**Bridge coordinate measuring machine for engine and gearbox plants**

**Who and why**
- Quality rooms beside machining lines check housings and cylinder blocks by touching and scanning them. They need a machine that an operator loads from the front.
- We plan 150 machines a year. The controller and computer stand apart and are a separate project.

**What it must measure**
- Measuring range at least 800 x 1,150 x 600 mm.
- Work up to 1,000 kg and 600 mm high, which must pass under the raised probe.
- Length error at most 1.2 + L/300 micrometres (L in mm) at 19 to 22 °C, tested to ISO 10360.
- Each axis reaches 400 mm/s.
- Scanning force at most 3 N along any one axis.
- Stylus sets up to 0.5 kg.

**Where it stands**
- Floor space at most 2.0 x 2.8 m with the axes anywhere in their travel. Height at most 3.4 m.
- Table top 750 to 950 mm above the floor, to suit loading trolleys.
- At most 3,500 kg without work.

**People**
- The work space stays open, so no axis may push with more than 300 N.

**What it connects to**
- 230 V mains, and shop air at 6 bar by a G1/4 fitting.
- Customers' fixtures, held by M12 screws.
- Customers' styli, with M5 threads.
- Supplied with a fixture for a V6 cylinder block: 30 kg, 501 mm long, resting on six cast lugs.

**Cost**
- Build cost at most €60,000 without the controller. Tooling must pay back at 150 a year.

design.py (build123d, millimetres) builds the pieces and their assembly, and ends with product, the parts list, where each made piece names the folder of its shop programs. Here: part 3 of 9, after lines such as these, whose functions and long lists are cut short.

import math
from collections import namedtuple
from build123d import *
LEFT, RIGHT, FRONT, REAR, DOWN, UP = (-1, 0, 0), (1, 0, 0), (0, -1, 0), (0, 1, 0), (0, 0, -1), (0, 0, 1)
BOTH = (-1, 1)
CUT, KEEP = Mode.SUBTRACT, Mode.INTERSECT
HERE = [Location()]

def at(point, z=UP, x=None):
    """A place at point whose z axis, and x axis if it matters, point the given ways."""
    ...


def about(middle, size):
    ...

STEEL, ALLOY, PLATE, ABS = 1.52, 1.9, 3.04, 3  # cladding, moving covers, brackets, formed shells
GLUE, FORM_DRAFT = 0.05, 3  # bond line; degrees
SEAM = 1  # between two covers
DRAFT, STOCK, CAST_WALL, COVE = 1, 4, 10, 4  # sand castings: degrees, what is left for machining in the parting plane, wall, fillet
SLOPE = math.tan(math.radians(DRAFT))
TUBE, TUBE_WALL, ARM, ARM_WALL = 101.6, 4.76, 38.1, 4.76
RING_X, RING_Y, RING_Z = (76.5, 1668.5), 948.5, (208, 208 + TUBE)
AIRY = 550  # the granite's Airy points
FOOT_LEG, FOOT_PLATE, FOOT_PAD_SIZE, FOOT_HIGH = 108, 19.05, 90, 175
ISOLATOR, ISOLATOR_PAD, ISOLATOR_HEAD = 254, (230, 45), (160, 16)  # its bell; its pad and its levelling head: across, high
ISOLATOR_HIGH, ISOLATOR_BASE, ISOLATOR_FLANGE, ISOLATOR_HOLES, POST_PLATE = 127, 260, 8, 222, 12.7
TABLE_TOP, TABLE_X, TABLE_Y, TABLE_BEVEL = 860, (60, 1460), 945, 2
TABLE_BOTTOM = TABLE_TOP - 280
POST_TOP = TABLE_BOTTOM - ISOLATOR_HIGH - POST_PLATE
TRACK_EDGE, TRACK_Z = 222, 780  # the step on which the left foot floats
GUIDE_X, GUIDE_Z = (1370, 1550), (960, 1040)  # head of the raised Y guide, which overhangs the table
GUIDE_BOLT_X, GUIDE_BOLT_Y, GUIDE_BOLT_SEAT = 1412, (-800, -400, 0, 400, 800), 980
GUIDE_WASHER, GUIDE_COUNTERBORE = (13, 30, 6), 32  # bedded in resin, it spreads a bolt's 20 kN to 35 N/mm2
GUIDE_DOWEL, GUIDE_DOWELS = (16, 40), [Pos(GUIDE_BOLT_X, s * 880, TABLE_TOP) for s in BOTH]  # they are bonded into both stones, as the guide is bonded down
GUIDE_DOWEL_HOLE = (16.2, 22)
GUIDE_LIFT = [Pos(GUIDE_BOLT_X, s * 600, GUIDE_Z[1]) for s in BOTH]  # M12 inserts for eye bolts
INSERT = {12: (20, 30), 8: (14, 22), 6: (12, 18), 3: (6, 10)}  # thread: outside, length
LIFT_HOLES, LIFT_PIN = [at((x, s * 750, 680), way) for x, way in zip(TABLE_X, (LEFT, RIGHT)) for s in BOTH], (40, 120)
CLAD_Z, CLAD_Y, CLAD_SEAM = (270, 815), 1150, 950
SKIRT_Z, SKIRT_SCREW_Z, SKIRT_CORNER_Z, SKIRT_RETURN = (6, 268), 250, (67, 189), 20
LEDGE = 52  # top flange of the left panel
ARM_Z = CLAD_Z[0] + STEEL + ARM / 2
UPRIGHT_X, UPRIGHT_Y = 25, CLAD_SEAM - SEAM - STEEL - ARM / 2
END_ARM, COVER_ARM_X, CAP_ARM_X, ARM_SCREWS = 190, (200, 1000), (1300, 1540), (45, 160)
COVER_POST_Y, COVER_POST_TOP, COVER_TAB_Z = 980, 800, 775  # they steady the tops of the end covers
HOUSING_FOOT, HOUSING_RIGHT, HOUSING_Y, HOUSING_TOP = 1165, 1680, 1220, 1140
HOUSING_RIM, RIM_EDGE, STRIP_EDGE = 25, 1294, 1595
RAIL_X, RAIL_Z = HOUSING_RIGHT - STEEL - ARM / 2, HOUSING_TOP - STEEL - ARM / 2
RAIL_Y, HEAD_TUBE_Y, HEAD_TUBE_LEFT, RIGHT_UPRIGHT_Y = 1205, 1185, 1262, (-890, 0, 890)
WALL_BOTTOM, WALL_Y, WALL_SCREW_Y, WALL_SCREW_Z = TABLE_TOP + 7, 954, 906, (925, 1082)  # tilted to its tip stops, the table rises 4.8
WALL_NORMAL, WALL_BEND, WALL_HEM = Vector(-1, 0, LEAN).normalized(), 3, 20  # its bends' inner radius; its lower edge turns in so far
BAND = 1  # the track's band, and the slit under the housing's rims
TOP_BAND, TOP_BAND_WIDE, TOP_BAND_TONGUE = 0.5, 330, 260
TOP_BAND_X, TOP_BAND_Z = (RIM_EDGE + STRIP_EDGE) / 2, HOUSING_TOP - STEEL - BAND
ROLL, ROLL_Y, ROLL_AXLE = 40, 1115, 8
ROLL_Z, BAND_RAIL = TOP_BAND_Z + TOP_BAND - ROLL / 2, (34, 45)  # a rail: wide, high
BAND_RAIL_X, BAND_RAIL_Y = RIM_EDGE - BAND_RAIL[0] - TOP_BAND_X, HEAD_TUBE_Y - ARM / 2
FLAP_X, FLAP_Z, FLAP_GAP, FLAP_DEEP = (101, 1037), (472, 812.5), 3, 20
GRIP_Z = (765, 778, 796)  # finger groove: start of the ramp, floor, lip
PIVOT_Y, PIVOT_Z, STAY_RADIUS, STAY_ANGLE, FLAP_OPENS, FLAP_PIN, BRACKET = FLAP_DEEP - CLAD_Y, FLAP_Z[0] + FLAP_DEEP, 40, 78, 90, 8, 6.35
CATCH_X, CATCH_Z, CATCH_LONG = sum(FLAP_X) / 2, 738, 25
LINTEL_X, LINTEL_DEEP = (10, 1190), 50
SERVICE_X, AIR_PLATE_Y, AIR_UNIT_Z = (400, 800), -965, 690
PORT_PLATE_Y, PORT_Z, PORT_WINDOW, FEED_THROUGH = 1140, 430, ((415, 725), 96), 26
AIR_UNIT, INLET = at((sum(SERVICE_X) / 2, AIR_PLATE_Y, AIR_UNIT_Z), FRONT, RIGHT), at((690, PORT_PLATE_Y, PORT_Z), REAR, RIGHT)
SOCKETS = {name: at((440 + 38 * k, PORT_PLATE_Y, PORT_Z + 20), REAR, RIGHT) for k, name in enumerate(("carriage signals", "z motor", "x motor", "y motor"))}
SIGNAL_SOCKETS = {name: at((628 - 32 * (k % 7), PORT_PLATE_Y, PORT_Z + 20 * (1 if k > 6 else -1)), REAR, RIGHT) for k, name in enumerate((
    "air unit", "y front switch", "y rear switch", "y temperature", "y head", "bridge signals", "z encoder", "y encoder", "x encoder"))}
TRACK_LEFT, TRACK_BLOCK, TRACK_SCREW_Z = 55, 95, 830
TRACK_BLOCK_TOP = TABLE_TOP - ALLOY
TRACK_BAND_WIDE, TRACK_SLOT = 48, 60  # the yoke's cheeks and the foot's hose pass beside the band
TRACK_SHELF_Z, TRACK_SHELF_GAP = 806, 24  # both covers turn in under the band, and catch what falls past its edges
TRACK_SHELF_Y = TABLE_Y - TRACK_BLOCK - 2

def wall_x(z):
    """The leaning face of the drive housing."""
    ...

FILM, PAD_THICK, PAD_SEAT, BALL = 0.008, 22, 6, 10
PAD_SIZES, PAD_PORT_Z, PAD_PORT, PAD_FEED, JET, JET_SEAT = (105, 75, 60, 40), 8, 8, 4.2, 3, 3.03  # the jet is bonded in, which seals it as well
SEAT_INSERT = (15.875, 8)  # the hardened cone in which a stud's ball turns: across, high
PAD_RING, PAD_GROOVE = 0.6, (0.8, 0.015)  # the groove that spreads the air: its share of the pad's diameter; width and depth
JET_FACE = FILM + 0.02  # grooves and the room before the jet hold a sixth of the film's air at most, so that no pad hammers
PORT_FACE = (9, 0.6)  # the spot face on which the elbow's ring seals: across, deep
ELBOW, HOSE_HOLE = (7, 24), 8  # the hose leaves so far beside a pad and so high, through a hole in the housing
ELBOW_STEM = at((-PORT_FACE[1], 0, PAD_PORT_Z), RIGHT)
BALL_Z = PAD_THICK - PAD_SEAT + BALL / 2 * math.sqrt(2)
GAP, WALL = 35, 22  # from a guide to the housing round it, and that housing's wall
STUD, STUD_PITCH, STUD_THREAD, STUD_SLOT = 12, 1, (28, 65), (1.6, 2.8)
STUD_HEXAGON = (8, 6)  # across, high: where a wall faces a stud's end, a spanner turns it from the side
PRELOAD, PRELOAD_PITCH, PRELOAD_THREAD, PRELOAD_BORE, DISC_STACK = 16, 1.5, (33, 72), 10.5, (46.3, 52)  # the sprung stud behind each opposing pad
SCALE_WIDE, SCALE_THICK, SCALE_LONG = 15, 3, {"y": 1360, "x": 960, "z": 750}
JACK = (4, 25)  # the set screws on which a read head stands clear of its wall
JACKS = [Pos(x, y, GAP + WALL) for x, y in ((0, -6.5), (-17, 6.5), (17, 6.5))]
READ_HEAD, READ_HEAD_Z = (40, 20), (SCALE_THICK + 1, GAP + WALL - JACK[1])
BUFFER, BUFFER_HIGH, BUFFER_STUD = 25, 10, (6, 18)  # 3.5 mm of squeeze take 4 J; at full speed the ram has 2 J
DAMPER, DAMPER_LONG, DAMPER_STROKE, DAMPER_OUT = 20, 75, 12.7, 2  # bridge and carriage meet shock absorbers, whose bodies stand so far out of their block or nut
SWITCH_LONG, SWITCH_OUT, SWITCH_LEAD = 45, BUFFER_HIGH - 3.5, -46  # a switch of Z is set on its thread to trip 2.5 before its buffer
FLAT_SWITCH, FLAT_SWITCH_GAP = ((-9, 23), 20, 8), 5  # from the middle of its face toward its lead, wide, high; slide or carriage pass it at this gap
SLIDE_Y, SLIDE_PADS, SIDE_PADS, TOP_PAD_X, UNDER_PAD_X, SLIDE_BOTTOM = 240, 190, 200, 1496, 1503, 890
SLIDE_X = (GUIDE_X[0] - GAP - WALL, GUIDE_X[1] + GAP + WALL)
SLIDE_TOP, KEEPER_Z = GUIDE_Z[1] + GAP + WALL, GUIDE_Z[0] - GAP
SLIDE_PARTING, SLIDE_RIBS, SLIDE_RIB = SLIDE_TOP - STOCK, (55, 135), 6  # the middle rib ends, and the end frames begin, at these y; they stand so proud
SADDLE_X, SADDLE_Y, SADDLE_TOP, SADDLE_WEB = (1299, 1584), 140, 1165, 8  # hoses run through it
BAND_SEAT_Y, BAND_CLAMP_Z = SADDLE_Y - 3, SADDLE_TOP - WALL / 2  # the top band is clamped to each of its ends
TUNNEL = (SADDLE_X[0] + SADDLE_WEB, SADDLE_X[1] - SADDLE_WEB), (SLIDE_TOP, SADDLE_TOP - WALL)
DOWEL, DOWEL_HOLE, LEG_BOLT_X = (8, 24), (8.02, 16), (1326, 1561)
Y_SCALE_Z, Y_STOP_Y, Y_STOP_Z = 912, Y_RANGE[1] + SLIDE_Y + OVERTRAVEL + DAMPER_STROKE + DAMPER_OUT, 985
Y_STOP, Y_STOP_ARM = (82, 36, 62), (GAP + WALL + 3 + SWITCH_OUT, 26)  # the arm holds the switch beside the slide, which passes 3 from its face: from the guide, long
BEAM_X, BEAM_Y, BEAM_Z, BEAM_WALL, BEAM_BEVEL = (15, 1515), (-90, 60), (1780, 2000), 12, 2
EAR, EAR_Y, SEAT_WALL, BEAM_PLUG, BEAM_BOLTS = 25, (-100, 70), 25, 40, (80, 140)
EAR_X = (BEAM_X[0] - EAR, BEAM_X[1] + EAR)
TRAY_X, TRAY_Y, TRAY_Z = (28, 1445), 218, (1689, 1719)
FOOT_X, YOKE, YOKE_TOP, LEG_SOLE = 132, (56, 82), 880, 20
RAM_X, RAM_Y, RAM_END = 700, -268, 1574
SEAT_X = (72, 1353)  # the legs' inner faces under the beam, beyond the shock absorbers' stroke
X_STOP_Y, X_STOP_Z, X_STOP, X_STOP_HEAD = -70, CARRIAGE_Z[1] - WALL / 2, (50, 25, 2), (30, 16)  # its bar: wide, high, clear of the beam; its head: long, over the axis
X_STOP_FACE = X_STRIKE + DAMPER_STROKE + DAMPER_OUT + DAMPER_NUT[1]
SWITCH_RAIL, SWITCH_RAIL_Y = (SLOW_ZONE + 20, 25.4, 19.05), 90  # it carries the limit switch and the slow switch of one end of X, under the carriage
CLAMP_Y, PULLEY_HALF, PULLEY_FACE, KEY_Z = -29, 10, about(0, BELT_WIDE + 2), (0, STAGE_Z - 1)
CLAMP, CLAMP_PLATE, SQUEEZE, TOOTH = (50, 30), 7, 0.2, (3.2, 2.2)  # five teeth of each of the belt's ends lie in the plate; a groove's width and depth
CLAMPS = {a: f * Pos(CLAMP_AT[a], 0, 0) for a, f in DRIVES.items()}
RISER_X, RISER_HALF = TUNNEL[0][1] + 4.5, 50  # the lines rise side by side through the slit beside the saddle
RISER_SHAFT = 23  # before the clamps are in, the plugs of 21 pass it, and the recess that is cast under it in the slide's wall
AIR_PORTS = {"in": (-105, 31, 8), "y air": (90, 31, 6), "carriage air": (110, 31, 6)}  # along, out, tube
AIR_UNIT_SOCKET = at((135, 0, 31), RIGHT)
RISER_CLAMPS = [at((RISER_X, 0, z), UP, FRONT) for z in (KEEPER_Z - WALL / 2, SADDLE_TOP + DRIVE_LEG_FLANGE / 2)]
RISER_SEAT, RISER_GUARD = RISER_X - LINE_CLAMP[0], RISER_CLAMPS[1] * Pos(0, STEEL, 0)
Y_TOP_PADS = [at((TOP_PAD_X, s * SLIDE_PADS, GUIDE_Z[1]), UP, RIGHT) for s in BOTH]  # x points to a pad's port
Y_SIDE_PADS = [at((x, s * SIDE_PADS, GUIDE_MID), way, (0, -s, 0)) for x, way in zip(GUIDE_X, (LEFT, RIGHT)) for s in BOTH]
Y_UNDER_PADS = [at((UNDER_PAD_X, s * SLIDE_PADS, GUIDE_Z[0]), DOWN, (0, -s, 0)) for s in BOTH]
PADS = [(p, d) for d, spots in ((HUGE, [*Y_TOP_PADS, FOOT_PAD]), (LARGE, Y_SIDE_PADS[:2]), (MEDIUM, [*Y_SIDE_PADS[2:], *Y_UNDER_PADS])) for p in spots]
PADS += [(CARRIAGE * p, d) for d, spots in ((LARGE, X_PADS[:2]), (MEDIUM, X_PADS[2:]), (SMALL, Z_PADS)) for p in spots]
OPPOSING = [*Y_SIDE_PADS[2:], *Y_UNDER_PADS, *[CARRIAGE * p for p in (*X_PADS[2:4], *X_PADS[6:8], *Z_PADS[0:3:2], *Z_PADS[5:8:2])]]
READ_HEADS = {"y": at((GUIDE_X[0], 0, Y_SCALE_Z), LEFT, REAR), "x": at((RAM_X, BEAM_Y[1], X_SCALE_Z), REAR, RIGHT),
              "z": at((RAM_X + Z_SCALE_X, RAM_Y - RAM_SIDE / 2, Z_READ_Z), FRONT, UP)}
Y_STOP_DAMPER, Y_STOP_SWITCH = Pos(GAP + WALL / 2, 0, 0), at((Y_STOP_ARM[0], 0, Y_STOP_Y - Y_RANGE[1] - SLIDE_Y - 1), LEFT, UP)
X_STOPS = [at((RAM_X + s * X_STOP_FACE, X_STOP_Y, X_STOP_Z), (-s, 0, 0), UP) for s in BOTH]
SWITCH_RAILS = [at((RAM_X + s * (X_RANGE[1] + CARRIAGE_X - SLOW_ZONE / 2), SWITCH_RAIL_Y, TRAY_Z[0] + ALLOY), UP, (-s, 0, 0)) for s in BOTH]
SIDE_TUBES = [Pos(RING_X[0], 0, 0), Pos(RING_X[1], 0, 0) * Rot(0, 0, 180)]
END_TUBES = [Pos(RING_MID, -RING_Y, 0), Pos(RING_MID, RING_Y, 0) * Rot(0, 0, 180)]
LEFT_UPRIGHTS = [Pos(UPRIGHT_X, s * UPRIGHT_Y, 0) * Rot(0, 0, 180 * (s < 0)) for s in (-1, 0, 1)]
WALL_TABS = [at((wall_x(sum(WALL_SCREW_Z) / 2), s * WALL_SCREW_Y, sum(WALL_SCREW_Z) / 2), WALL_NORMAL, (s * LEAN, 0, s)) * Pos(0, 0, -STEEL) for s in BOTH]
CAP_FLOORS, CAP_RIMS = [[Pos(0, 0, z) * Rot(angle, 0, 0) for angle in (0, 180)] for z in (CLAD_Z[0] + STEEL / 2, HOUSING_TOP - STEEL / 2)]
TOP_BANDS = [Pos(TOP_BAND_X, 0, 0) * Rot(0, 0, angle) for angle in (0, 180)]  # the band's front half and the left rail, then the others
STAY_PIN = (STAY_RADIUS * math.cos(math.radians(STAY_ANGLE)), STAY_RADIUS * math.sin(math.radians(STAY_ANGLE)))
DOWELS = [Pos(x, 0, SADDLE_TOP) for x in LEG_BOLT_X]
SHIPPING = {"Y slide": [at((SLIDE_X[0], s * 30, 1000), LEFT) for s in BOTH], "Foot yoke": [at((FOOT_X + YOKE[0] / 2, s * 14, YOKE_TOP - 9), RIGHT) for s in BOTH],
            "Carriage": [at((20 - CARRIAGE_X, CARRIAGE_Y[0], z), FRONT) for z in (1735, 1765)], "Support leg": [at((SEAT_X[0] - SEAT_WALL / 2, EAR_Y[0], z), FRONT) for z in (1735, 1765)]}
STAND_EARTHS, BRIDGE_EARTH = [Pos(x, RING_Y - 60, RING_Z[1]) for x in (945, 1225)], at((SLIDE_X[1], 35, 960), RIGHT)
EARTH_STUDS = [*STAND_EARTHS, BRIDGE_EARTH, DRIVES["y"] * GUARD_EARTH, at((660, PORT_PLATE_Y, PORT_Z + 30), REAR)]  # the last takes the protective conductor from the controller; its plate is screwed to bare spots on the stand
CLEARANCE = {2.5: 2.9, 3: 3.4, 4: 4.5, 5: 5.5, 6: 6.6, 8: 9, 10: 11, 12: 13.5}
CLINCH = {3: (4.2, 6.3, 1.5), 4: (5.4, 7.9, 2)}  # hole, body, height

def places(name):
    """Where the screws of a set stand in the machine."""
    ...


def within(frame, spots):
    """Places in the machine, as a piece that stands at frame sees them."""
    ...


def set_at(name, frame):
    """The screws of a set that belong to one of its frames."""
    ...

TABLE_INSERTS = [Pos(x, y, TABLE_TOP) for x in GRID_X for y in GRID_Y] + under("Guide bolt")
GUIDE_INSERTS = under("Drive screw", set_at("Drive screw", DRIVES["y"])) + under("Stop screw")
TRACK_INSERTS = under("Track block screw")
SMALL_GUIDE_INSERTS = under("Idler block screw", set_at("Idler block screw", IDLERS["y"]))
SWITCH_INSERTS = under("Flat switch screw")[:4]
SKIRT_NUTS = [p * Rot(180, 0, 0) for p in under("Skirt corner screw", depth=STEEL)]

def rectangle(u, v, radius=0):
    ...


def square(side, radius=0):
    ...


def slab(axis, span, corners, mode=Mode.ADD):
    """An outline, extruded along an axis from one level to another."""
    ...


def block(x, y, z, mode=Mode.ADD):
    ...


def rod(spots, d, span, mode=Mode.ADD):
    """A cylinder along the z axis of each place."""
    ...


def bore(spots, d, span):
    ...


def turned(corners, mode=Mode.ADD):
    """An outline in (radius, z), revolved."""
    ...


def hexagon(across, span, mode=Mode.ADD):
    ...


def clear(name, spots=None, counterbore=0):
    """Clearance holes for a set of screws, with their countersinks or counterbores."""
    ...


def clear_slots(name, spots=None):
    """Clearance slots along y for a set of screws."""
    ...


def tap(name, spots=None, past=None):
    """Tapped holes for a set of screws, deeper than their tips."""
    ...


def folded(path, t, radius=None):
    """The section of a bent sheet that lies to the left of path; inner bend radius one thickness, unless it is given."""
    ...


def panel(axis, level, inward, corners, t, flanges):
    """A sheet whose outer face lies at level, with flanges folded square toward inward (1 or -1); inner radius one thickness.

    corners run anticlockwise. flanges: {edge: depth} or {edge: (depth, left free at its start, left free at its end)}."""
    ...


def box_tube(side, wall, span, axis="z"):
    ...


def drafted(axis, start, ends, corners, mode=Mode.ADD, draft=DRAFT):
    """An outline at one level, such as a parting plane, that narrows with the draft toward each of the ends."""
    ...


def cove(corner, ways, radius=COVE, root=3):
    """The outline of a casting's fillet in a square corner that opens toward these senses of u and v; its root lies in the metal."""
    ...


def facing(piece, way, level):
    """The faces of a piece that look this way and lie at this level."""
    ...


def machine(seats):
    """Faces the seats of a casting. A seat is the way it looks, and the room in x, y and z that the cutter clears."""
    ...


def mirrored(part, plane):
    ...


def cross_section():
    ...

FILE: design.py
def make_end_tube():
    with BuildPart() as piece:
        cross_section()
        bore(within(END_TUBES[1], STAND_EARTHS), 5, (-TUBE_WALL, 0))  # M5
        tap("End skirt screw")
        tap("Service plate screw", within(END_TUBES[0], places("Service plate screw")[:2]) + within(END_TUBES[1], places("Service plate screw")[2:]))
    return piece.part


def make_foot_leg():
    with BuildPart() as piece:
        box_tube(TUBE, TUBE_WALL, (0, FOOT_LEG))
    return piece.part


def make_post():
    with BuildPart() as piece:
        box_tube(TUBE, TUBE_WALL, (0, POST_TOP - RING_Z[1]))
    return piece.part


def make_foot_plate():
    with BuildPart() as piece:
        slab("z", (0, FOOT_PLATE), square(TUBE, 8))
        bore(HERE, 20, (0, FOOT_PLATE))  # M20
    return piece.part


def make_isolator_plate():
    with BuildPart() as piece:
        slab("z", (-POST_PLATE, 0), square(ISOLATOR_BASE, 10))
        tap("Isolator screw")
    return piece.part


def make_levelling_foot():
    with BuildPart() as piece:
        turned([(0, 0), (FOOT_PAD_SIZE / 2, 0), (FOOT_PAD_SIZE / 2, 10), (20, 26), (10, 26), (10, FOOT_HIGH - 2), (8, FOOT_HIGH), (0, FOOT_HIGH)])
        hexagon(24, (26, 40))
    return piece.part


def make_isolator():
    """An elastomer pad under a bell, with a head on a levelling screw."""
    r, (pad, thick), (head, high) = ISOLATOR / 2, ISOLATOR_PAD, ISOLATOR_HEAD
    with BuildPart() as piece:
        slab("z", (0, ISOLATOR_FLANGE), square(ISOLATOR_BASE, 10))
        turned([(0, 0), (pad / 2, 0), (pad / 2, thick / 2), (r, thick / 2), (r, thick + 20, 8), (head / 4, thick + 40), (0, thick + 40)])
        hexagon(46, (thick, ISOLATOR_HIGH - high))
        rod(HERE, head, (ISOLATOR_HIGH - high, ISOLATOR_HIGH))
        clear("Isolator screw")
    return piece.part


def make_side_arm():
    with BuildPart() as piece:
        box_tube(ARM, ARM_WALL, (0, RING_X[0] - UPRIGHT_X + ARM / 2))
        tap("Left panel screw")
    return piece.part


def make_end_arm():
    with BuildPart() as piece:
        box_tube(ARM, ARM_WALL, (0, END_ARM))
        tap("Cover screw")
    return piece.part


def make_left_upright():
    with BuildPart() as piece:
        box_tube(ARM, ARM_WALL, (ARM_Z + ARM / 2, CLAD_Z[1] - STEEL))
        tap("Left end screw", within(LEFT_UPRIGHTS[2], places("Left end screw")[2:]))
    return piece.part


def make_cover_post():
    with BuildPart() as piece:
        box_tube(ARM, ARM_WALL, (ARM_Z + ARM / 2, COVER_POST_TOP))
        tap("Cover tab screw")
    return piece.part


def make_right_upright():
    with BuildPart() as piece:
        box_tube(ARM, ARM_WALL, (RING_Z[1], RAIL_Z - ARM / 2))
        tap("Outer panel screw")
    return piece.part


def make_top_rail():
    with BuildPart() as piece:
        box_tube(ARM, ARM_WALL, (-RAIL_Y, RAIL_Y), "y")
        for name in ("Cap screw", "Strip screw"):
            tap(name, within(Pos(RAIL_X, 0, RAIL_Z), places(name)))
    return piece.part


def make_head_tube():
    """It carries the rails of the top band and the cover of a roll; tapped on both sides, so that it serves at either end."""
    with BuildPart() as piece:
        box_tube(ARM, ARM_WALL, (HEAD_TUBE_LEFT, RAIL_X - ARM / 2), "x")
        bore([at((p.position.X, 0, 0), REAR) for name in ("Band rail screw", "Roll cover screw") for p in on_side(name, -1)], 4, (-ARM, ARM))
    return piece.part


def make_side_skirt():
    """Under the ring its ends are folded in, for the screws of the end skirts' corners."""
    deep, free = SKIRT_RETURN + STEEL, SKIRT_Z[1] - RING_Z[0] + 4
    with BuildPart() as piece:
        panel("x", -STEEL, 1, rectangle((-RING_Y, RING_Y), SKIRT_Z), STEEL, {0: deep, 1: (deep, 0, free), 3: (deep, free, 0)})
        block((-STEEL, 0), (-RING_Y, RING_Y), (RING_Z[0] - 2, SKIRT_Z[1]))
        bore(within(SIDE_TUBES[0], SKIRT_NUTS), CLINCH[4][0], (-STEEL, 0))
        for s in BOTH:  # room for the feet
            block((-STEEL, SKIRT_RETURN), about(s * AIRY, FOOT_PAD_SIZE + 10), (0, SKIRT_Z[0] + 2 * STEEL), CUT)
        clear_slots("Side skirt screw")
    return piece.part


def make_end_skirt():
    half = (RING_X[1] - RING_X[0]) / 2
    with BuildPart() as piece:
        slab("x", about(0, 2 * (half + STEEL)), folded([(-STEEL, SKIRT_Z[1]), (-STEEL, SKIRT_Z[0]), (SKIRT_RETURN, SKIRT_Z[0])], STEEL))
        for s in BOTH:  # room for the side skirts' returns
            block(sorted((s * (half - SKIRT_RETURN - SEAM), s * (half + STEEL))), (-STEEL, SKIRT_RETURN), (0, SKIRT_Z[0] + 2 * STEEL), CUT)
        clear("End skirt screw")
        clear("Skirt corner screw")
    return piece.part


# ==== Granite

def insert_holes(spots, d):
    bore(spots, INSERT[d][0] + 2 * GLUE, (-INSERT[d][1], 0))


def make_insert(d):
    outside, long = INSERT[d]
    with BuildPart() as piece:
        r = outside / 2  # two grooves key it in the resin
        turned([(d / 2, 0), (r, 0), *[p for z in (long / 3, 2 * long / 3) for p in ((r, 1 - z), (r - 1, 1 - z), (r - 1, -1 - z), (r, -1 - z))], (r, -long), (d / 2, -long)])
    return piece.part


def make_table():
    with BuildPart() as piece:
        slab("y", (-TABLE_Y, TABLE_Y), [(TABLE_X[0], TABLE_BOTTOM), (TABLE_X[1], TABLE_BOTTOM), (TABLE_X[1], TABLE_TOP), (TRACK_EDGE, TABLE_TOP), (TRACK_EDGE, TRACK_Z), (TABLE_X[0], TRACK_Z)])
        chamfer(piece.edges().filter_by(Axis.X).group_by(Axis.Z)[-1], TABLE_BEVEL)
        insert_holes(TABLE_INSERTS, 12)
        insert_holes(TRACK_INSERTS, 6)
        bore(GUIDE_DOWELS, GUIDE_DOWEL_HOLE[0], (-GUIDE_DOWEL_HOLE[1], 0))
        bore(LIFT_HOLES, LIFT_PIN[0], (-LIFT_PIN[1], 0))
    return piece.part


def make_y_guide():
    with BuildPart() as piece:
        slab("y", (-TABLE_Y, TABLE_Y), [(GUIDE_X[0], TABLE_TOP), (TABLE_X[1], TABLE_TOP), (TABLE_X[1], GUIDE_Z[0], 5), (GUIDE_X[1], GUIDE_Z[0]), (GUIDE_X[1], GUIDE_Z[1]), (GUIDE_X[0], GUIDE_Z[1])])
        clear("Guide bolt")
        bore(places("Guide bolt"), GUIDE_COUNTERBORE, (-GUIDE_WASHER[2], GUIDE_Z[1] - GUIDE_BOLT_SEAT))
        bore(GUIDE_DOWELS, GUIDE_DOWEL[0] + 2 * GLUE, (0, GUIDE_DOWEL[1] - GUIDE_DOWEL_HOLE[1] + 2))
        insert_holes(SWITCH_INSERTS, 3)
        insert_holes(GUIDE_LIFT, 12)
        insert_holes(GUIDE_INSERTS, 8)
        insert_holes(SMALL_GUIDE_INSERTS, 6)
    return piece.part


def make_y_stop():
    (wide, long, high), (arm, reach) = Y_STOP, Y_STOP_ARM
    with BuildPart() as piece:
        slab("y", about(0, high), [(0, -long), (wide, -long), (wide, reach, 2), (arm, reach, 2), (arm, 0, 8), (0, 0)])
        clear("Stop screw", counterbore=8)
        bore([Y_STOP_DAMPER], DAMPER, (-long, 0))  # M20x1.5
        bore([Y_STOP_SWITCH], 8, (arm - wide, 0))  # M8x1
    return piece.part


def make_x_stop(side):
    """It reaches from the ear of a leg along the beam's end; x is up, and z the shock absorber's axis."""
    (wide, high, relief), (head, over), sole = X_STOP, X_STOP_HEAD, BEAM_Z[1] - X_STOP_Z
    tail = X_STOP_FACE - abs(EAR_X[side] - RAM_X) + SEAM
    with BuildPart() as piece:
        slab("y", about(0, wide), [(sole, tail), (sole + high, tail), (sole + high, -head, 8), (over, -head), (over, 0), (sole + relief, 0), (sole + relief, tail + EAR + 4, 8), (sole, tail + EAR - 2)])
        bore(HERE, DAMPER, (-head, 0))  # M20x1.5
        clear("X stop screw", within(X_STOPS[side], places("X stop screw")[2 * side:2 * side + 2]))
    return piece.part

def make_damper():
    """Its plunger is drawn out, and as one with the body"""
    r, tip, tail = DAMPER / 2, DAMPER_OUT + DAMPER_STROKE, DAMPER_OUT - DAMPER_LONG
    with BuildPart() as piece:
        turned([(0, tail), (r - 1, tail), (r, tail + 1), (r, DAMPER_OUT), (3.2, DAMPER_OUT), (3.2, tip, 0.5), (0, tip)])  # M20x1.5
    return piece.part


# ==== Track of the left foot

def make_track_block():
    with BuildPart() as piece:
        left = TRACK_LEFT + ALLOY
        slab("y", about(0, TRACK_BLOCK), [(left, TRACK_Z), (TRACK_EDGE - 0.5, TRACK_Z), (TRACK_EDGE - 0.5, TRACK_BLOCK_TOP), (left + 3, TRACK_BLOCK_TOP), (left, TRACK_BLOCK_TOP - 3)])
        block(about(FOOT_X, TRACK_BAND_WIDE + 2), about(0, TRACK_BLOCK), (TRACK_BLOCK_TOP - BAND, TABLE_TOP), CUT)
        clear("Track block screw", counterbore=TABLE_TOP - TRACK_Z)
        for name in ("Track rail screw", "Track plate screw", "Track band screw"):
            tap(name)
    return piece.part


def make_track_rail():
    with BuildPart() as piece:
        slab("y", (-TABLE_Y, TABLE_Y), folded([(FOOT_X - TRACK_SLOT / 2, TABLE_TOP), (TRACK_LEFT, TABLE_TOP), (TRACK_LEFT, TRACK_SHELF_Z), (FOOT_X - TRACK_SHELF_GAP / 2, TRACK_SHELF_Z)], ALLOY))
        for s in BOTH:  # room for the blocks
            block((TRACK_LEFT, FOOT_X), sorted((s * TRACK_SHELF_Y, s * TABLE_Y)), (TRACK_SHELF_Z, TRACK_SHELF_Z + 2 * ALLOY), CUT)
        clear("Track rail screw", places("Track rail screw"))
    return piece.part


def make_track_plate():
    edge = TRACK_EDGE - 0.5
    with BuildPart() as piece:
        slab("y", (-TABLE_Y, TABLE_Y), folded([(FOOT_X + TRACK_SHELF_GAP / 2, TRACK_SHELF_Z), (edge, TRACK_SHELF_Z), (edge, TABLE_TOP), (FOOT_X + TRACK_SLOT / 2, TABLE_TOP)], ALLOY))
        for s in BOTH:  # room for the blocks
            ends = sorted((s * TRACK_SHELF_Y, s * TABLE_Y))
            block((FOOT_X, edge), ends, (TRACK_SHELF_Z, TRACK_BLOCK_TOP), CUT)
            block((edge - 2 * ALLOY, edge), ends, (TRACK_SHELF_Z, TABLE_TOP), CUT)
        clear("Track plate screw", places("Track plate screw"))
    return piece.part


def make_track_band():
    with BuildPart() as piece:
        block(about(FOOT_X, TRACK_BAND_WIDE), (-TABLE_Y, TABLE_Y), (TRACK_BLOCK_TOP - BAND, TRACK_BLOCK_TOP))
        clear("Track band screw", places("Track band screw"))
    return piece.part


# ==== Cladding

def make_left_panel():
    with BuildPart() as piece:
        panel("x", 0, 1, rectangle(about(0, 2 * (CLAD_SEAM - SEAM)), CLAD_Z), STEEL, {0: RING_X[0] - 5, 1: LEDGE, 2: LEDGE, 3: LEDGE})
        for name in ("Left panel screw", "Left end screw"):
            clear(name, places(name))
    return piece.part


def on_side(name, s):
    """The screws of a set that stand at the front (-1) or the rear (1)."""
    return [p for p in places(name) if p.position.Y * s > 0]


def end_cover(s):
    deep, shadow = CLAD_Y - CLAD_SEAM, 5
    corners = [(0, CLAD_Z[0]), (wall_x(CLAD_Z[0]) - shadow, CLAD_Z[0]), (wall_x(CLAD_Z[1]) - shadow, CLAD_Z[1]), (0, CLAD_Z[1])]
    panel("y", s * CLAD_Y, -s, corners, STEEL, {0: deep, 1: 25, 2: (deep, 3, 0), 3: deep})  # the top flange stops short of the leaning one, for the punch
    clear("Cover screw", on_side("Cover screw", s)[:4])


def make_front_cover():
    with BuildPart() as piece:
        end_cover(-1)
        block((FLAP_X[0] - FLAP_GAP, FLAP_X[1] + FLAP_GAP), (-CLAD_Y, -CLAD_Y + 2 * STEEL), (FLAP_Z[0] - FLAP_GAP, CLAD_Z[1]), CUT)
    return piece.part


def make_rear_cover():
    with BuildPart() as piece:
        end_cover(1)
        slab("y", (CLAD_Y - STEEL, CLAD_Y), rectangle(PORT_WINDOW[0], about(PORT_Z, PORT_WINDOW[1]), 6), CUT)
        bore([at((x, CLAD_Y, COVER_TAB_Z), REAR) for x in COVER_ARM_X], 9, (-STEEL, 0))  # for the key to the tabs' screws
    return piece.part


def make_cover_tab():
    """It is welded under the top of an end cover, and screwed to a post."""
    y, top = ARM / 2, CLAD_Z[1] - STEEL
    with BuildPart() as piece:
        slab("x", about(0, ARM), folded([(y + 40, top), (y, top), (y, COVER_TAB_Z - 15)], PLATE))
        clear("Cover tab screw")
    return piece.part


def make_front_housing_cap():
    with BuildPart() as piece:
        deep = HOUSING_Y - CLAD_SEAM
        corners = [(wall_x(CLAD_Z[0]), CLAD_Z[0]), (HOUSING_RIGHT, CLAD_Z[0]), (HOUSING_RIGHT, HOUSING_TOP), (wall_x(HOUSING_TOP), HOUSING_TOP)]
        panel("y", -HOUSING_Y, 1, corners, STEEL, {1: deep, 2: HOUSING_RIM, 3: HOUSING_Y - WALL_Y - SEAM})
        clear("Cap screw", on_side("Cap screw", -1))
    return piece.part


def make_rear_housing_cap():
    return mirrored(make_front_housing_cap(), Plane.XZ)


def make_cap_floor():
    # It is welded into a housing cap
    left = wall_x(CLAD_Z[0] + STEEL) - STEEL / WALL_NORMAL.X
    with BuildPart() as piece:
        slab("z", about(0, STEEL), rectangle((left, HOUSING_RIGHT - STEEL), (STEEL - HOUSING_Y, -WALL_Y - SEAM), 2))
        clear("Cover screw", within(CAP_FLOORS[0], on_side("Cover screw", -1)[4:]))
    return piece.part


def make_cap_rim():
    """It is welded into the top of a housing cap and dressed flush, and carries the inner wall's rim on to the end."""
    with BuildPart() as piece:
        slab("z", about(0, STEEL), rectangle((wall_x(HOUSING_TOP), RIM_EDGE), (HOUSING_RIM - HOUSING_Y, -WALL_Y - SEAM), 0.5))
    return piece.part


def make_wall_tab():
    """It is welded into a housing cap and takes the screws of the inner wall."""
    with BuildPart() as piece:
        slab("z", (-BRACKET, 0), rectangle(about(0, WALL_SCREW_Z[1] - WALL_SCREW_Z[0] + 50), (-16, 90), 5))
        tap("Wall screw", within(WALL_TABS[1], on_side("Wall screw", 1)))
    return piece.part


def make_inner_wall():
    with BuildPart() as piece:
        top, foot = (wall_x(HOUSING_TOP), HOUSING_TOP), (wall_x(WALL_BOTTOM), WALL_BOTTOM)
        slab("y", (-WALL_Y, WALL_Y), folded([(RIM_EDGE, HOUSING_TOP), top, foot, (foot[0] + WALL_HEM, WALL_BOTTOM)], STEEL, WALL_BEND))
        clear("Wall screw")
    return piece.part


def make_outer_panel():
    with BuildPart() as piece:
        path = [(RING_X[1] + 1, CLAD_Z[0]), (HOUSING_RIGHT, CLAD_Z[0]), (HOUSING_RIGHT, HOUSING_TOP - STEEL - 0.15)]
        slab("y", about(0, 2 * (CLAD_SEAM - SEAM)), folded(path, STEEL))
        clear("Outer panel screw", places("Outer panel screw"))
    return piece.part


def make_top_strip():
    with BuildPart() as piece:
        slab("z", (HOUSING_TOP - STEEL, HOUSING_TOP), rectangle((STRIP_EDGE, HOUSING_RIGHT), about(0, 2 * (HOUSING_Y - HOUSING_RIM - SEAM)), 1))
        clear("Strip screw")
        clear_slots("Strip screw", on_side("Strip screw", -1) + on_side("Strip screw", 1))
    return piece.part


def make_top_band():
    """With its rollers, whose springs bear on the square ends of their axles. It is notched from the right for the saddle, and runs on past that on the work's side."""
    low, high, end, axle = TOP_BAND_Z, TOP_BAND_Z + TOP_BAND, -BAND_SEAT_Y, [at((0, -ROLL_Y, ROLL_Z), RIGHT)]
    with BuildPart() as piece:
        slab("x", about(0, TOP_BAND_WIDE), [(end, low), (end, high), (-ROLL_Y - ROLL / 2, high, ROLL / 2), (-ROLL_Y - ROLL / 2, high - ROLL, ROLL / 2),
                                            (ROLL / 2 - ROLL_Y, high - ROLL, ROLL / 2), (ROLL / 2 - ROLL_Y, low - 1, ROLL / 2 - 2), (1 - ROLL_Y, low - 1), (1 - ROLL_Y, low)])
        block(about(0, TOP_BAND_TONGUE), (end - TOP_BAND, end), (low, SADDLE_TOP))
        rod(axle, 2 * ROLL_AXLE, about(0, -2 * (BAND_RAIL_X + STEEL) - 0.4))
        block(about(0, 6 - 2 * BAND_RAIL_X), about(-ROLL_Y, ROLL_AXLE), about(ROLL_Z, ROLL_AXLE))
        clear("Top band screw", within(TOP_BANDS[0], on_side("Top band screw", -1)))
        block((-TOP_BAND_WIDE / 2, SADDLE_X[0] - 2 * SEAM - TOP_BAND_X), (end, 0), (low, high))
        mirror(about=Plane.XZ)
    return piece.part


def make_band_rail():
    """The left one. Its flange carries the bands' edges, and its web the axles of their rollers."""
    wide, high = BAND_RAIL
    short = BAND_RAIL_Y - ROLL_Y + ROLL / 4
    with BuildPart() as piece:
        panel("x", BAND_RAIL_X, 1, rectangle(about(0, 2 * BAND_RAIL_Y), (TOP_BAND_Z - high, TOP_BAND_Z)), STEEL, {1: (wide, 0, 4), 2: (wide, short, short), 3: (wide, 4, 0)})
        for s in BOTH:
            block((BAND_RAIL_X, BAND_RAIL_X + STEEL), about(s * ROLL_Y, ROLL_AXLE + 0.4), about(ROLL_Z, ROLL_AXLE + 0.4), CUT)
        clear("Band rail screw")
    return piece.part


def make_roll_cover():
    """It closes the top between a roll and the housing's end."""
    back, top = -BAND_RAIL_Y, TOP_BAND_Z + STEEL
    with BuildPart() as piece:
        slab("x", about(0, STRIP_EDGE - RIM_EDGE - 2 * SEAM), folded([(-ROLL_Y - ROLL / 4, top), (back, top), (back, top - 30)], STEEL))
        clear("Roll cover screw")
    return piece.part


def make_band_clamp():
    with BuildPart() as piece:
        slab("z", (0, PLATE), rectangle(about(0, TOP_BAND_TONGUE), about(0, 22), 3))
        clear("Top band screw")
    return piece.part


# ==== Flap and services

def make_flap():
    with BuildPart() as piece:
        slab("x", FLAP_X, folded([(-CLAD_Y + FLAP_DEEP, GRIP_Z[0]), (-CLAD_Y, GRIP_Z[0]), (-CLAD_Y, FLAP_Z[0])], STEEL))
        clear("Grip screw")
    return piece.part


def grip_section():
    front, back = -CLAD_Y, -CLAD_Y + FLAP_DEEP
    return [(front, GRIP_Z[0], 0.5), (back, GRIP_Z[0], 0.5), (back, FLAP_Z[1], 0.5), (front, FLAP_Z[1], 1), (front, GRIP_Z[2], 1), (front + 3, GRIP_Z[2], 1), (front + 3, FLAP_Z[1] - 3, 2),
            (back - 3, FLAP_Z[1] - 3, 2), (back - 3, GRIP_Z[1], 2), (front, GRIP_Z[0] + 2, 0.5)]


def make_grip_rail():
    with BuildPart() as piece:
        slab("x", FLAP_X, grip_section())
        tap("Grip screw", past=2.3)
    return piece.part


def make_flap_cheek():
    """It stiffens the flap's side; its slot stops the flap when it lies level."""
    face = -CLAD_Y + STEEL - PIVOT_Y
    high, reach = GRIP_Z[0] - 4 * STEEL - PIVOT_Z, STAY_RADIUS + 12
    with BuildPart() as piece:
        slab("z", (0, PLATE), [(face, FLAP_Z[0] - PIVOT_Z), (reach, FLAP_Z[0] - PIVOT_Z, 8), (reach, reach, 40), (face + 18, reach + 8), (face + 18, high), (face, high)])
        with BuildSketch():
            SlotArc(Edge.make_circle(STAY_RADIUS, start_angle=STAY_ANGLE - FLAP_OPENS, end_angle=STAY_ANGLE), FLAP_PIN + 0.2)
        extrude(amount=PLATE, mode=CUT)
        bore(HERE, FLAP_PIN + 0.1, (0, PLATE))
    return piece.part


def make_flap_bracket():
    with BuildPart() as piece:
        face = -CLAD_Y + STEEL - PIVOT_Y
        slab("z", (0, BRACKET), [(face, -14), (22, -14, 8), (22, STAY_RADIUS + 12, 8), (face, STAY_RADIUS + 12)])
        bore([Pos(0, 0), Pos(*STAY_PIN)], 6, (0, BRACKET))  # M6
    return piece.part


def make_flap_pin(shoulder):
    with BuildPart() as piece:
        turned([(0, -9), (3, -9), (3, 0), (FLAP_PIN / 2, 0), (FLAP_PIN / 2, shoulder), (6.5, shoulder), (6.5, shoulder + 5.5), (0, shoulder + 5.5)])
        hexagon(4, (shoulder + 2.5, shoulder + 5.5), CUT)
    return piece.part


def make_catch_angle():
    """It is welded under the whole top of the front cover, which it carries across the flap's opening; its tongue holds the catch."""
    y, top, tongue = -CLAD_Y + STEEL + CATCH_LONG, CLAD_Z[1] - STEEL, about(CATCH_X, 40)
    with BuildPart() as piece:
        slab("x", LINTEL_X, folded([(y + 35, top), (y, top), (y, CATCH_Z - 18)], PLATE))
        for x in ((LINTEL_X[0] - 20, tongue[0]), (tongue[1], LINTEL_X[1] + 20)):
            slab("y", (y, y + PLATE), rectangle(x, (CATCH_Z - 40, top - LINTEL_DEEP), 10), CUT)
        clear("Catch screw")
    return piece.part


def make_catch():
    with BuildPart() as piece:
        rod(HERE, 25, (0, CATCH_LONG))
        bore(HERE, 5, (0, 10))  # M5
    return piece.part


def make_air_plate():
    with BuildPart() as piece:
        slab("x", SERVICE_X, folded([(AIR_PLATE_Y, AIR_UNIT_Z + 60), (AIR_PLATE_Y, RING_Z[1]), (-RING_Y + 50, RING_Z[1])], PLATE))
        clear("Service plate screw", on_side("Service plate screw", -1))
        clear("Air unit screw", places("Air unit screw"))
    return piece.part


def air_port(name):
    """A push-in port under the air unit."""
    return at((AIR_PORTS[name][0], -25, AIR_PORTS[name][1]), FRONT)


def make_air_unit():
    """Shut-off valve, two filters with bowls, regulator with gauge, pressure switch, and the outlets to the bearings."""
    with BuildPart() as piece:
        slab("z", (0, 4), rectangle(about(0, 300), about(0, 40), 4))
        block(about(0, 250), about(0, 50), (4, 58))
        for x, d, span in ((-100, 34, (25, 55)), (-50, 42, (-135, -25)), (0, 42, (-135, -25)), (60, 38, (25, 75)), (100, 30, (25, 70))):
            rod([at((x, 0, 33), REAR)], d, span)
        rod([Pos(60, 0, 0)], 42, (58, 78))
        for name, (_, _, tube) in AIR_PORTS.items():
            bore([air_port(name)], tube, (-15, 0))
        rod([AIR_UNIT_SOCKET], 12, (-10, 0))
        clear("Air unit screw")
    return piece.part


def make_port_plate():
    with BuildPart() as piece:
        slab("x", SERVICE_X, folded([(RING_Y - 50, RING_Z[1]), (PORT_PLATE_Y, RING_Z[1]), (PORT_PLATE_Y, PORT_Z + 60)], PLATE))
        clear("Service plate screw", on_side("Service plate screw", 1))
        bore([INLET, *SOCKETS.values()], 20.5, (-PLATE, 0))
        bore(SIGNAL_SOCKETS.values(), 16.5, (-PLATE, 0))
        bore(EARTH_STUDS[-1:], CLEARANCE[5], (-PLATE, 0))
    return piece.part


def make_socket(thread, size):
    """A feed-through with a socket at its outer end."""
    with BuildPart() as piece:
        hexagon(thread + 5, (0, 4))
        rod(HERE, thread, (-FEED_THROUGH, 0))
        rod(HERE, size, (4, 18))
        bore(HERE, size - 3, (10, 18))
    return piece.part


def make_air_inlet():
    with BuildPart() as piece:
        hexagon(27, (0, 8))
        rod(HERE, 20, (-FEED_THROUGH, 0))  # M20x1.5
        bore(HERE, 13.16, (-5, 8))  # G1/4 port
        bore(HERE, 8, (-FEED_THROUGH, 0))  # push-in 8
    return piece.part


# ==== Air bearings, scales and stops

def make_air_pad(d):
    """Air enters at the side, passes the jet in the middle of the face, and spreads through a cross and a ring of grooves."""
    ring, (wide, deep), feed = PAD_RING * d / 2, PAD_GROOVE, [at((0, 0, PAD_PORT_Z), RIGHT)]
    with BuildPart() as piece:
        turned([(0, FILM), (d / 2, FILM), (d / 2, PAD_THICK - 6), (d / 2 - 6, PAD_THICK), (0, PAD_THICK)])
        bore(HERE, math.ceil(SEAT_INSERT[0]), (PAD_THICK - SEAT_INSERT[1], PAD_THICK))
        with BuildSketch():
            Circle(ring + wide / 2)
            Circle(ring - wide / 2, mode=CUT)
            Rectangle(2 * ring, wide)
            Rectangle(wide, 2 * ring)
        extrude(amount=FILM + deep, mode=CUT)
        bore(feed, PORT_FACE[0], (d / 2 - PORT_FACE[1], d / 2))
        bore(feed, 5, (d / 2 - PAD_PORT, d / 2))  # M5
        bore(feed, PAD_FEED, (-JET / 2, d / 2))
        with Locations(feed[0] * at((0, 0, -JET / 2), DOWN)):
            Cone(PAD_FEED / 2, 0, 0.3 * PAD_FEED, align=(Align.CENTER, Align.CENTER, Align.MIN), mode=CUT)
        bore(HERE, JET_SEAT, (0, PAD_PORT_Z))
    return piece.part


def make_pad_seat(stock=0):
    """stock: what is left in the cone for grinding."""
    r, low, cone = SEAT_INSERT[0] / 2, PAD_THICK - SEAT_INSERT[1], PAD_SEAT - stock * math.sqrt(2)
    with BuildPart() as piece:
        turned([(0, low), (r, low), (r, PAD_THICK), (cone, PAD_THICK), (0, PAD_THICK - cone)])
        bore(HERE, JET, (low, PAD_THICK))  # run-out for the wheel
    return piece.part


def make_jet():
    with BuildPart() as piece:
        turned([(r, JET_FACE + z) for r, z in ((0.1, 0), (JET / 2, 0), (JET / 2, JET), (0.75, JET), (0.75, 0.5), (0.1, 0.5))])
    return piece.part


def make_elbow():
    """Its thread points to -x from the spot face in the rim of a pad; z as the pad's."""
    (out, high), stem = ELBOW, [ELBOW_STEM]
    with BuildPart() as piece:
        rod(stem, 5, (-4, 0))  # M5
        rod(stem, 8, (0, out))
        rod([Pos(out, 0, 0)], 9, (3.5, high))
        bore([Pos(out, 0, 0)], 4, (high - 13, high))  # push-in 4
        bore([Pos(out, 0, 0)], 2, (PAD_PORT_Z - 1, high))
        bore(stem, 2, (-4, out))
    return piece.part


def ball_end(stock):
    with Locations((0, 0, BALL_Z)):
        Sphere(BALL / 2 + stock)
    rod(HERE, 7, (BALL_Z, STUD_THREAD[0] + 1))


def driver_slot(top, d):
    """Its floor is round."""
    wide, deep = STUD_SLOT
    slab("y", about(0, d), rectangle(about(0, wide), about(top, 2 * deep), wide / 2), CUT)


def make_ball_stud(stock=0):
    """stock: what is left on the ball for grinding."""
    low, high = STUD_THREAD
    with BuildPart() as piece:
        ball_end(stock)
        turned([(0, low), (STUD / 2 - 1, low), (STUD / 2, low + 1), (STUD / 2, high - 0.5), (STUD / 2 - 0.5, high), (0, high)])
        hexagon(STUD_HEXAGON[0], (high, high + STUD_HEXAGON[1]))
        driver_slot(high + STUD_HEXAGON[1], STUD)
    return piece.part


def make_ball_pin(stock=0):
    """It slides in a preload screw, and the disc springs press it into its pad."""
    low, high, r = STUD_THREAD[0], DISC_STACK[0], PRELOAD_BORE / 2 - 0.02
    with BuildPart() as piece:
        ball_end(stock)
        turned([(0, low), (r - 1, low), (r, low + 1), (r, high - 0.3), (r - 0.3, high), (0, high)])
    return piece.part


def make_preload_screw():
    (low, high), r = PRELOAD_THREAD, PRELOAD / 2
    with BuildPart() as piece:
        turned([(0, low), (r - 1.2, low), (r, low + 1.2), (r, high - 1.2), (r - 1.2, high), (0, high)])
        bore(HERE, PRELOAD_BORE, (low, DISC_STACK[1]))
        driver_slot(high, PRELOAD)
    return piece.part


def make_disc_stack(count, thick, span=DISC_STACK, radii=(2.6, 5)):
    """Disc springs in series, as they sit."""
    step = (span[1] - span[0]) / count
    with BuildPart() as piece:
        for k in range(count):
            low, (near, far) = span[0] + k * step, radii[::(-1) ** k]
            turned([(near, low), (near + (far - near) / 10, low), (far, low + step - thick), (far, low + step), (far - (far - near) / 10, low + step), (near, low + thick)])
    return piece.part


def hose_way(pad, d):
    """The line along which a pad's hose leaves its elbow."""
    return pad * Pos(d / 2 + ELBOW[0], 0, 0)


def stud_holes(pads, frame=Location()):
    """The threads for the studs of these pads, and the holes for their hoses."""
    for pad in pads:
        d, through = next(d for p, d in PADS if p == frame * pad), (GAP - 6, GAP + WALL + 6)
        bore([pad], PRELOAD if frame * pad in OPPOSING else STUD, through)
        bore([hose_way(pad, d)], HOSE_HOLE, through)


def read_head_holes(axis, frame=Location()):
    """Two screws draw a read head against three jack screws, which set its gap and tilt whatever the cast wall is like."""
    clear("Read head screw", within(frame, set_at("Read head screw", READ_HEADS[axis])))
    bore(within(frame, [READ_HEADS[axis] * p for p in JACKS]), JACK[0], (-JACK[1], 0))  # M4


def stop_holes(buffers, switches, through=SWITCH_LONG):
    bore(buffers, BUFFER_STUD[0], (-BUFFER_STUD[1] - 4, 0))  # M6
    bore(switches, 8, (-through, 0))  # M8x1


def shipping_holes(name):
    bore(SHIPPING[name], 8, (-16, 0))  # M8


def make_scale(axis):
    with BuildPart() as piece:
        block(about(0, SCALE_LONG[axis]), about(0, SCALE_WIDE), (GLUE, SCALE_THICK))
    return piece.part


def make_scale_clamp():
    """A pair fixes the middle of a scale, which floats on its tape to both sides."""
    with BuildPart() as piece:
        block(about(0, 44), (0, 3), (GLUE, SCALE_THICK - 0.5))
    return piece.part


def make_read_head():
    with BuildPart() as piece:
        slab("z", READ_HEAD_Z, rectangle(about(0, READ_HEAD[0]), about(0, READ_HEAD[1]), 2))
        tap("Read head screw")
    return piece.part


def make_buffer():
    d, long = BUFFER_STUD
    with BuildPart() as piece:
        turned([(0, -long), (d / 2, -long), (d / 2, 0), (BUFFER / 2, 0), (BUFFER / 2, BUFFER_HIGH, 2), (0, BUFFER_HIGH)])
    return piece.part


def make_limit_switch():
    with BuildPart() as piece:
        rod(HERE, 8, (SWITCH_OUT - SWITCH_LONG, SWITCH_OUT))
        rod(HERE, 5, (SWITCH_LEAD, 0))  # the lead's sleeve
    return piece.part


def make_flat_switch():
    along, wide, high = FLAT_SWITCH
    with BuildPart() as piece:
        slab("z", (0, high), rectangle(along, about(0, wide), 1))
        clear("Flat switch screw")
    return piece.part


def make_switch_rail():
    long, wide, high = SWITCH_RAIL
    with BuildPart() as piece:
        block(about(0, long), about(0, wide), (0, high))
        clear("Switch rail screw", counterbore=high)
        tap("Flat switch screw", within(SWITCH_RAILS[0], places("Flat switch screw")[4:8]))
    return piece.part


# ==== Bridge

def slide_casting(cored=True):
    """A channel that is parted at its top, with a frame at each end for the studs, and the saddle on it."""
    (left, right), (rib, frame), ceiling, end = SLIDE_X, SLIDE_RIBS, SLIDE_TOP - WALL + 2, SLIDE_Y + STOCK + 2
    side = [(right + SLIDE_RIB, -end, 8), *[(right + SLIDE_RIB * out, y, 8) for out, y in (
        (1, -frame), (-1, 12 - frame), (-1, -rib - 12), (1, -rib), (1, rib), (-1, rib + 12), (-1, frame - 12), (1, frame))], (right + SLIDE_RIB, end, 8)]
    inner, pad, grown = (left + WALL, right - WALL), left + WALL + SLIDE_RIB, (ceiling - SLIDE_BOTTOM) * SLOPE
    clamp, recess, wide = (CLAMPS["y"] * Pos(0, CLAMP_Y, 0)).position, RISER_SEAT + RISER_SHAFT + 2, RISER_HALF + 2
    with BuildPart() as room:
        drafted("z", SLIDE_BOTTOM, [ceiling], [(inner[0] - grown, -2 * SLIDE_Y), (inner[1] + grown, -2 * SLIDE_Y),
                                               *[(x + grown, y, 12) for x, y in ((inner[1], -wide - 12), (recess, -wide), (recess, wide), (inner[1], wide + 12))],
                                               (inner[1] + grown, 2 * SLIDE_Y), (inner[0] - grown, 2 * SLIDE_Y),
                                               *[(x - grown, y, 16) for x, y in ((inner[0], 50), (pad, 35), (pad, -35), (inner[0], -50))]])
        fillet(room.edges().group_by(Axis.Z)[-1].filter_by(lambda e: abs(e.center().Y) < 1.5 * SLIDE_Y), 6)
    with BuildPart() as casting:
        drafted("z", SLIDE_PARTING, [SLIDE_BOTTOM, SLIDE_TOP + STOCK], side + [(left + right - x, -y, r) for x, y, r in side])
        drafted("z", SLIDE_PARTING, [SLIDE_PARTING - 18, SADDLE_TOP + STOCK], rectangle((SADDLE_X[0] - STOCK, SADDLE_X[1] + STOCK), (-SADDLE_Y, SADDLE_Y), 8))
        fillet(facing(casting.part, DOWN, SLIDE_PARTING - 18).edges().filter_by(lambda e: e.center().X > SADDLE_X[0] + STOCK and abs(e.center().Y) < SADDLE_Y - 1), COVE - 1)
        slab("y", (10 - SADDLE_Y, SADDLE_Y - 10), cove((SADDLE_X[1] + STOCK - 0.3, SLIDE_TOP + STOCK), (1, 1)))
        add(room.part, mode=CUT)
        block((GUIDE_X[1], right + 2 * SLIDE_RIB), (-end, end), (SLIDE_BOTTOM, KEEPER_Z - STOCK), CUT)
        drafted("z", ceiling, [ceiling - 2 - STOCK], rectangle(about(clamp.X, 30), about(clamp.Y, CLAMP[0] + 14), 8), draft=20)
        fillet(facing(casting.part, DOWN, ceiling)[0].inner_wires()[0].edges(), COVE)
        if cored:
            slab("y", (-end, end), rectangle(TUNNEL[0], (TUNNEL[1][0] + STOCK, TUNNEL[1][1]), 3), CUT)
    return casting.part


def slide_seats():
    (left, right), along, more = SLIDE_X, about(0, 2 * SLIDE_Y + 30), 25
    return [(UP, (left - more, right + more), along, (SADDLE_TOP, SADDLE_TOP + more)),
            *[(UP, (left - more, right + more), sorted((s * (SADDLE_Y + 1), s * along[1])), (SLIDE_TOP, SLIDE_TOP + more)) for s in BOTH],
            (LEFT, (left - more, left), along, (SLIDE_BOTTOM - more, SLIDE_PARTING - 20)), (RIGHT, (right, right + more), along, (SLIDE_BOTTOM - more, SLIDE_TOP + more)),
            (LEFT, (SADDLE_X[0] - more, SADDLE_X[0]), along, (SLIDE_PARTING - more, SADDLE_TOP + more)), (RIGHT, (SADDLE_X[1], right + more), along, (SLIDE_TOP, SADDLE_TOP + more)),
            (DOWN, (GUIDE_X[1], right + more), along, (KEEPER_Z - more, KEEPER_Z)),
            *[((0, s, 0), (left - more, left + WALL + SLIDE_RIB), sorted((s * SLIDE_Y, s * (SLIDE_Y + more))), (SLIDE_BOTTOM - more, SLIDE_TOP + more)) for s in BOTH],
            *[((0, s, 0), (left - more, right), sorted((s * BAND_SEAT_Y, s * (SADDLE_Y + more))), (TOP_BAND_Z - 12, SADDLE_TOP + more)) for s in BOTH],
            (DOWN, (GUIDE_X[0] - 10, GUIDE_X[0] + 50), (SLIDE_RIBS[1], along[1]), (GUIDE_Z[1], SLIDE_TOP - WALL)),
            (RIGHT, (left + WALL, GUIDE_X[0]), (-60, 60), (SLIDE_BOTTOM - more, Y_SCALE_Z + more))]


def riser_slot():
    """The way of the lines up through the slide and the drive leg's flange, seen from above."""
    return rectangle((RISER_SEAT, RISER_SEAT + RISER_SHAFT), (-RISER_HALF - 5, RISER_HALF + 5), 10)


def make_y_slide():
    with BuildPart() as piece:
        add(slide_casting())
        machine(slide_seats())
        slab("z", (SLIDE_TOP - WALL - STOCK, SADDLE_TOP), riser_slot(), CUT)
        stud_holes(Y_TOP_PADS + Y_SIDE_PADS)
        bore(DOWELS, DOWEL[0] - 0.02, (-DOWEL[1] / 2 - 4, 0))
        bore([BRIDGE_EARTH], 5, (-WALL, 0))  # M5
        tap("Top band screw", places("Top band screw"))
        for name in ("Keeper screw", "Drive leg bolt"):
            tap(name)
        tap("Manifold screw", places("Manifold screw")[:2], past=10)
        read_head_holes("y")
        shipping_holes("Y slide")
        clear("Clamp screw", set_at("Clamp screw", CLAMPS["y"]))
    return piece.part


def make_keeper():
    """It carries the pads that hold the slide down, the arm of the Y chain, and the lower clamp of the rising lines."""
    left, right, notch = TABLE_X[1] + FLAT_SWITCH[2] + FLAT_SWITCH_GAP, SLIDE_X[1], RISER_HALF + 5
    with BuildPart() as piece:
        slab("z", (KEEPER_Z - WALL, KEEPER_Z), [
            (left, -SLIDE_Y, 6), (right, -SLIDE_Y, 6), (right, -notch, 3), (RISER_SEAT, -notch, 8), (RISER_SEAT, notch, 8), (right, notch, 3), (right, SLIDE_Y, 6), (left, SLIDE_Y, 6)])
        stud_holes(Y_UNDER_PADS)
        clear("Keeper screw")
        tap("Chain arm screw")
        tap("Riser screw", set_at("Riser screw", RISER_CLAMPS[0]))
    return piece.part

def beam_seat(side):
    """The top of a leg, as cast: the block on which the beam lies, and the ear to which it is bolted."""
    way = (1, -1)[side]
    outer, inner, ear = EAR_X[side] - way * STOCK, SEAT_X[side] + way * STOCK, EAR_X[side] + way * (EAR + STOCK)
    drafted("y", 0, EAR_Y, [(outer, TRAY_Z[0] - 10), (inner, TRAY_Z[0] - 10), (inner, BEAM_Z[0] + STOCK, 5), (ear, BEAM_Z[0] + STOCK, 4), (ear, BEAM_Z[1] + STOCK, 5), (outer, BEAM_Z[1] + STOCK, 5)])
    for end in EAR_Y:
        slab("x", (outer + way * STOCK, inner - way * STOCK), cove((end, TRAY_Z[0] + STOCK - (abs(end) + 2 * COVE) * SLOPE), (math.copysign(1, end), 1)))
        wider = abs(end) * 1.5 * SLOPE
        across = sorted((EAR_X[side] + way * (EAR - wider), SEAT_X[side] - way * (SEAT_WALL - wider)))
        drafted("y", end, [0], rectangle(across, (TRAY_Z[0] + 14 - wider, BEAM_Z[0] - 18 + wider), 10 + wider), CUT, math.degrees(math.atan(1.5 * SLOPE)))
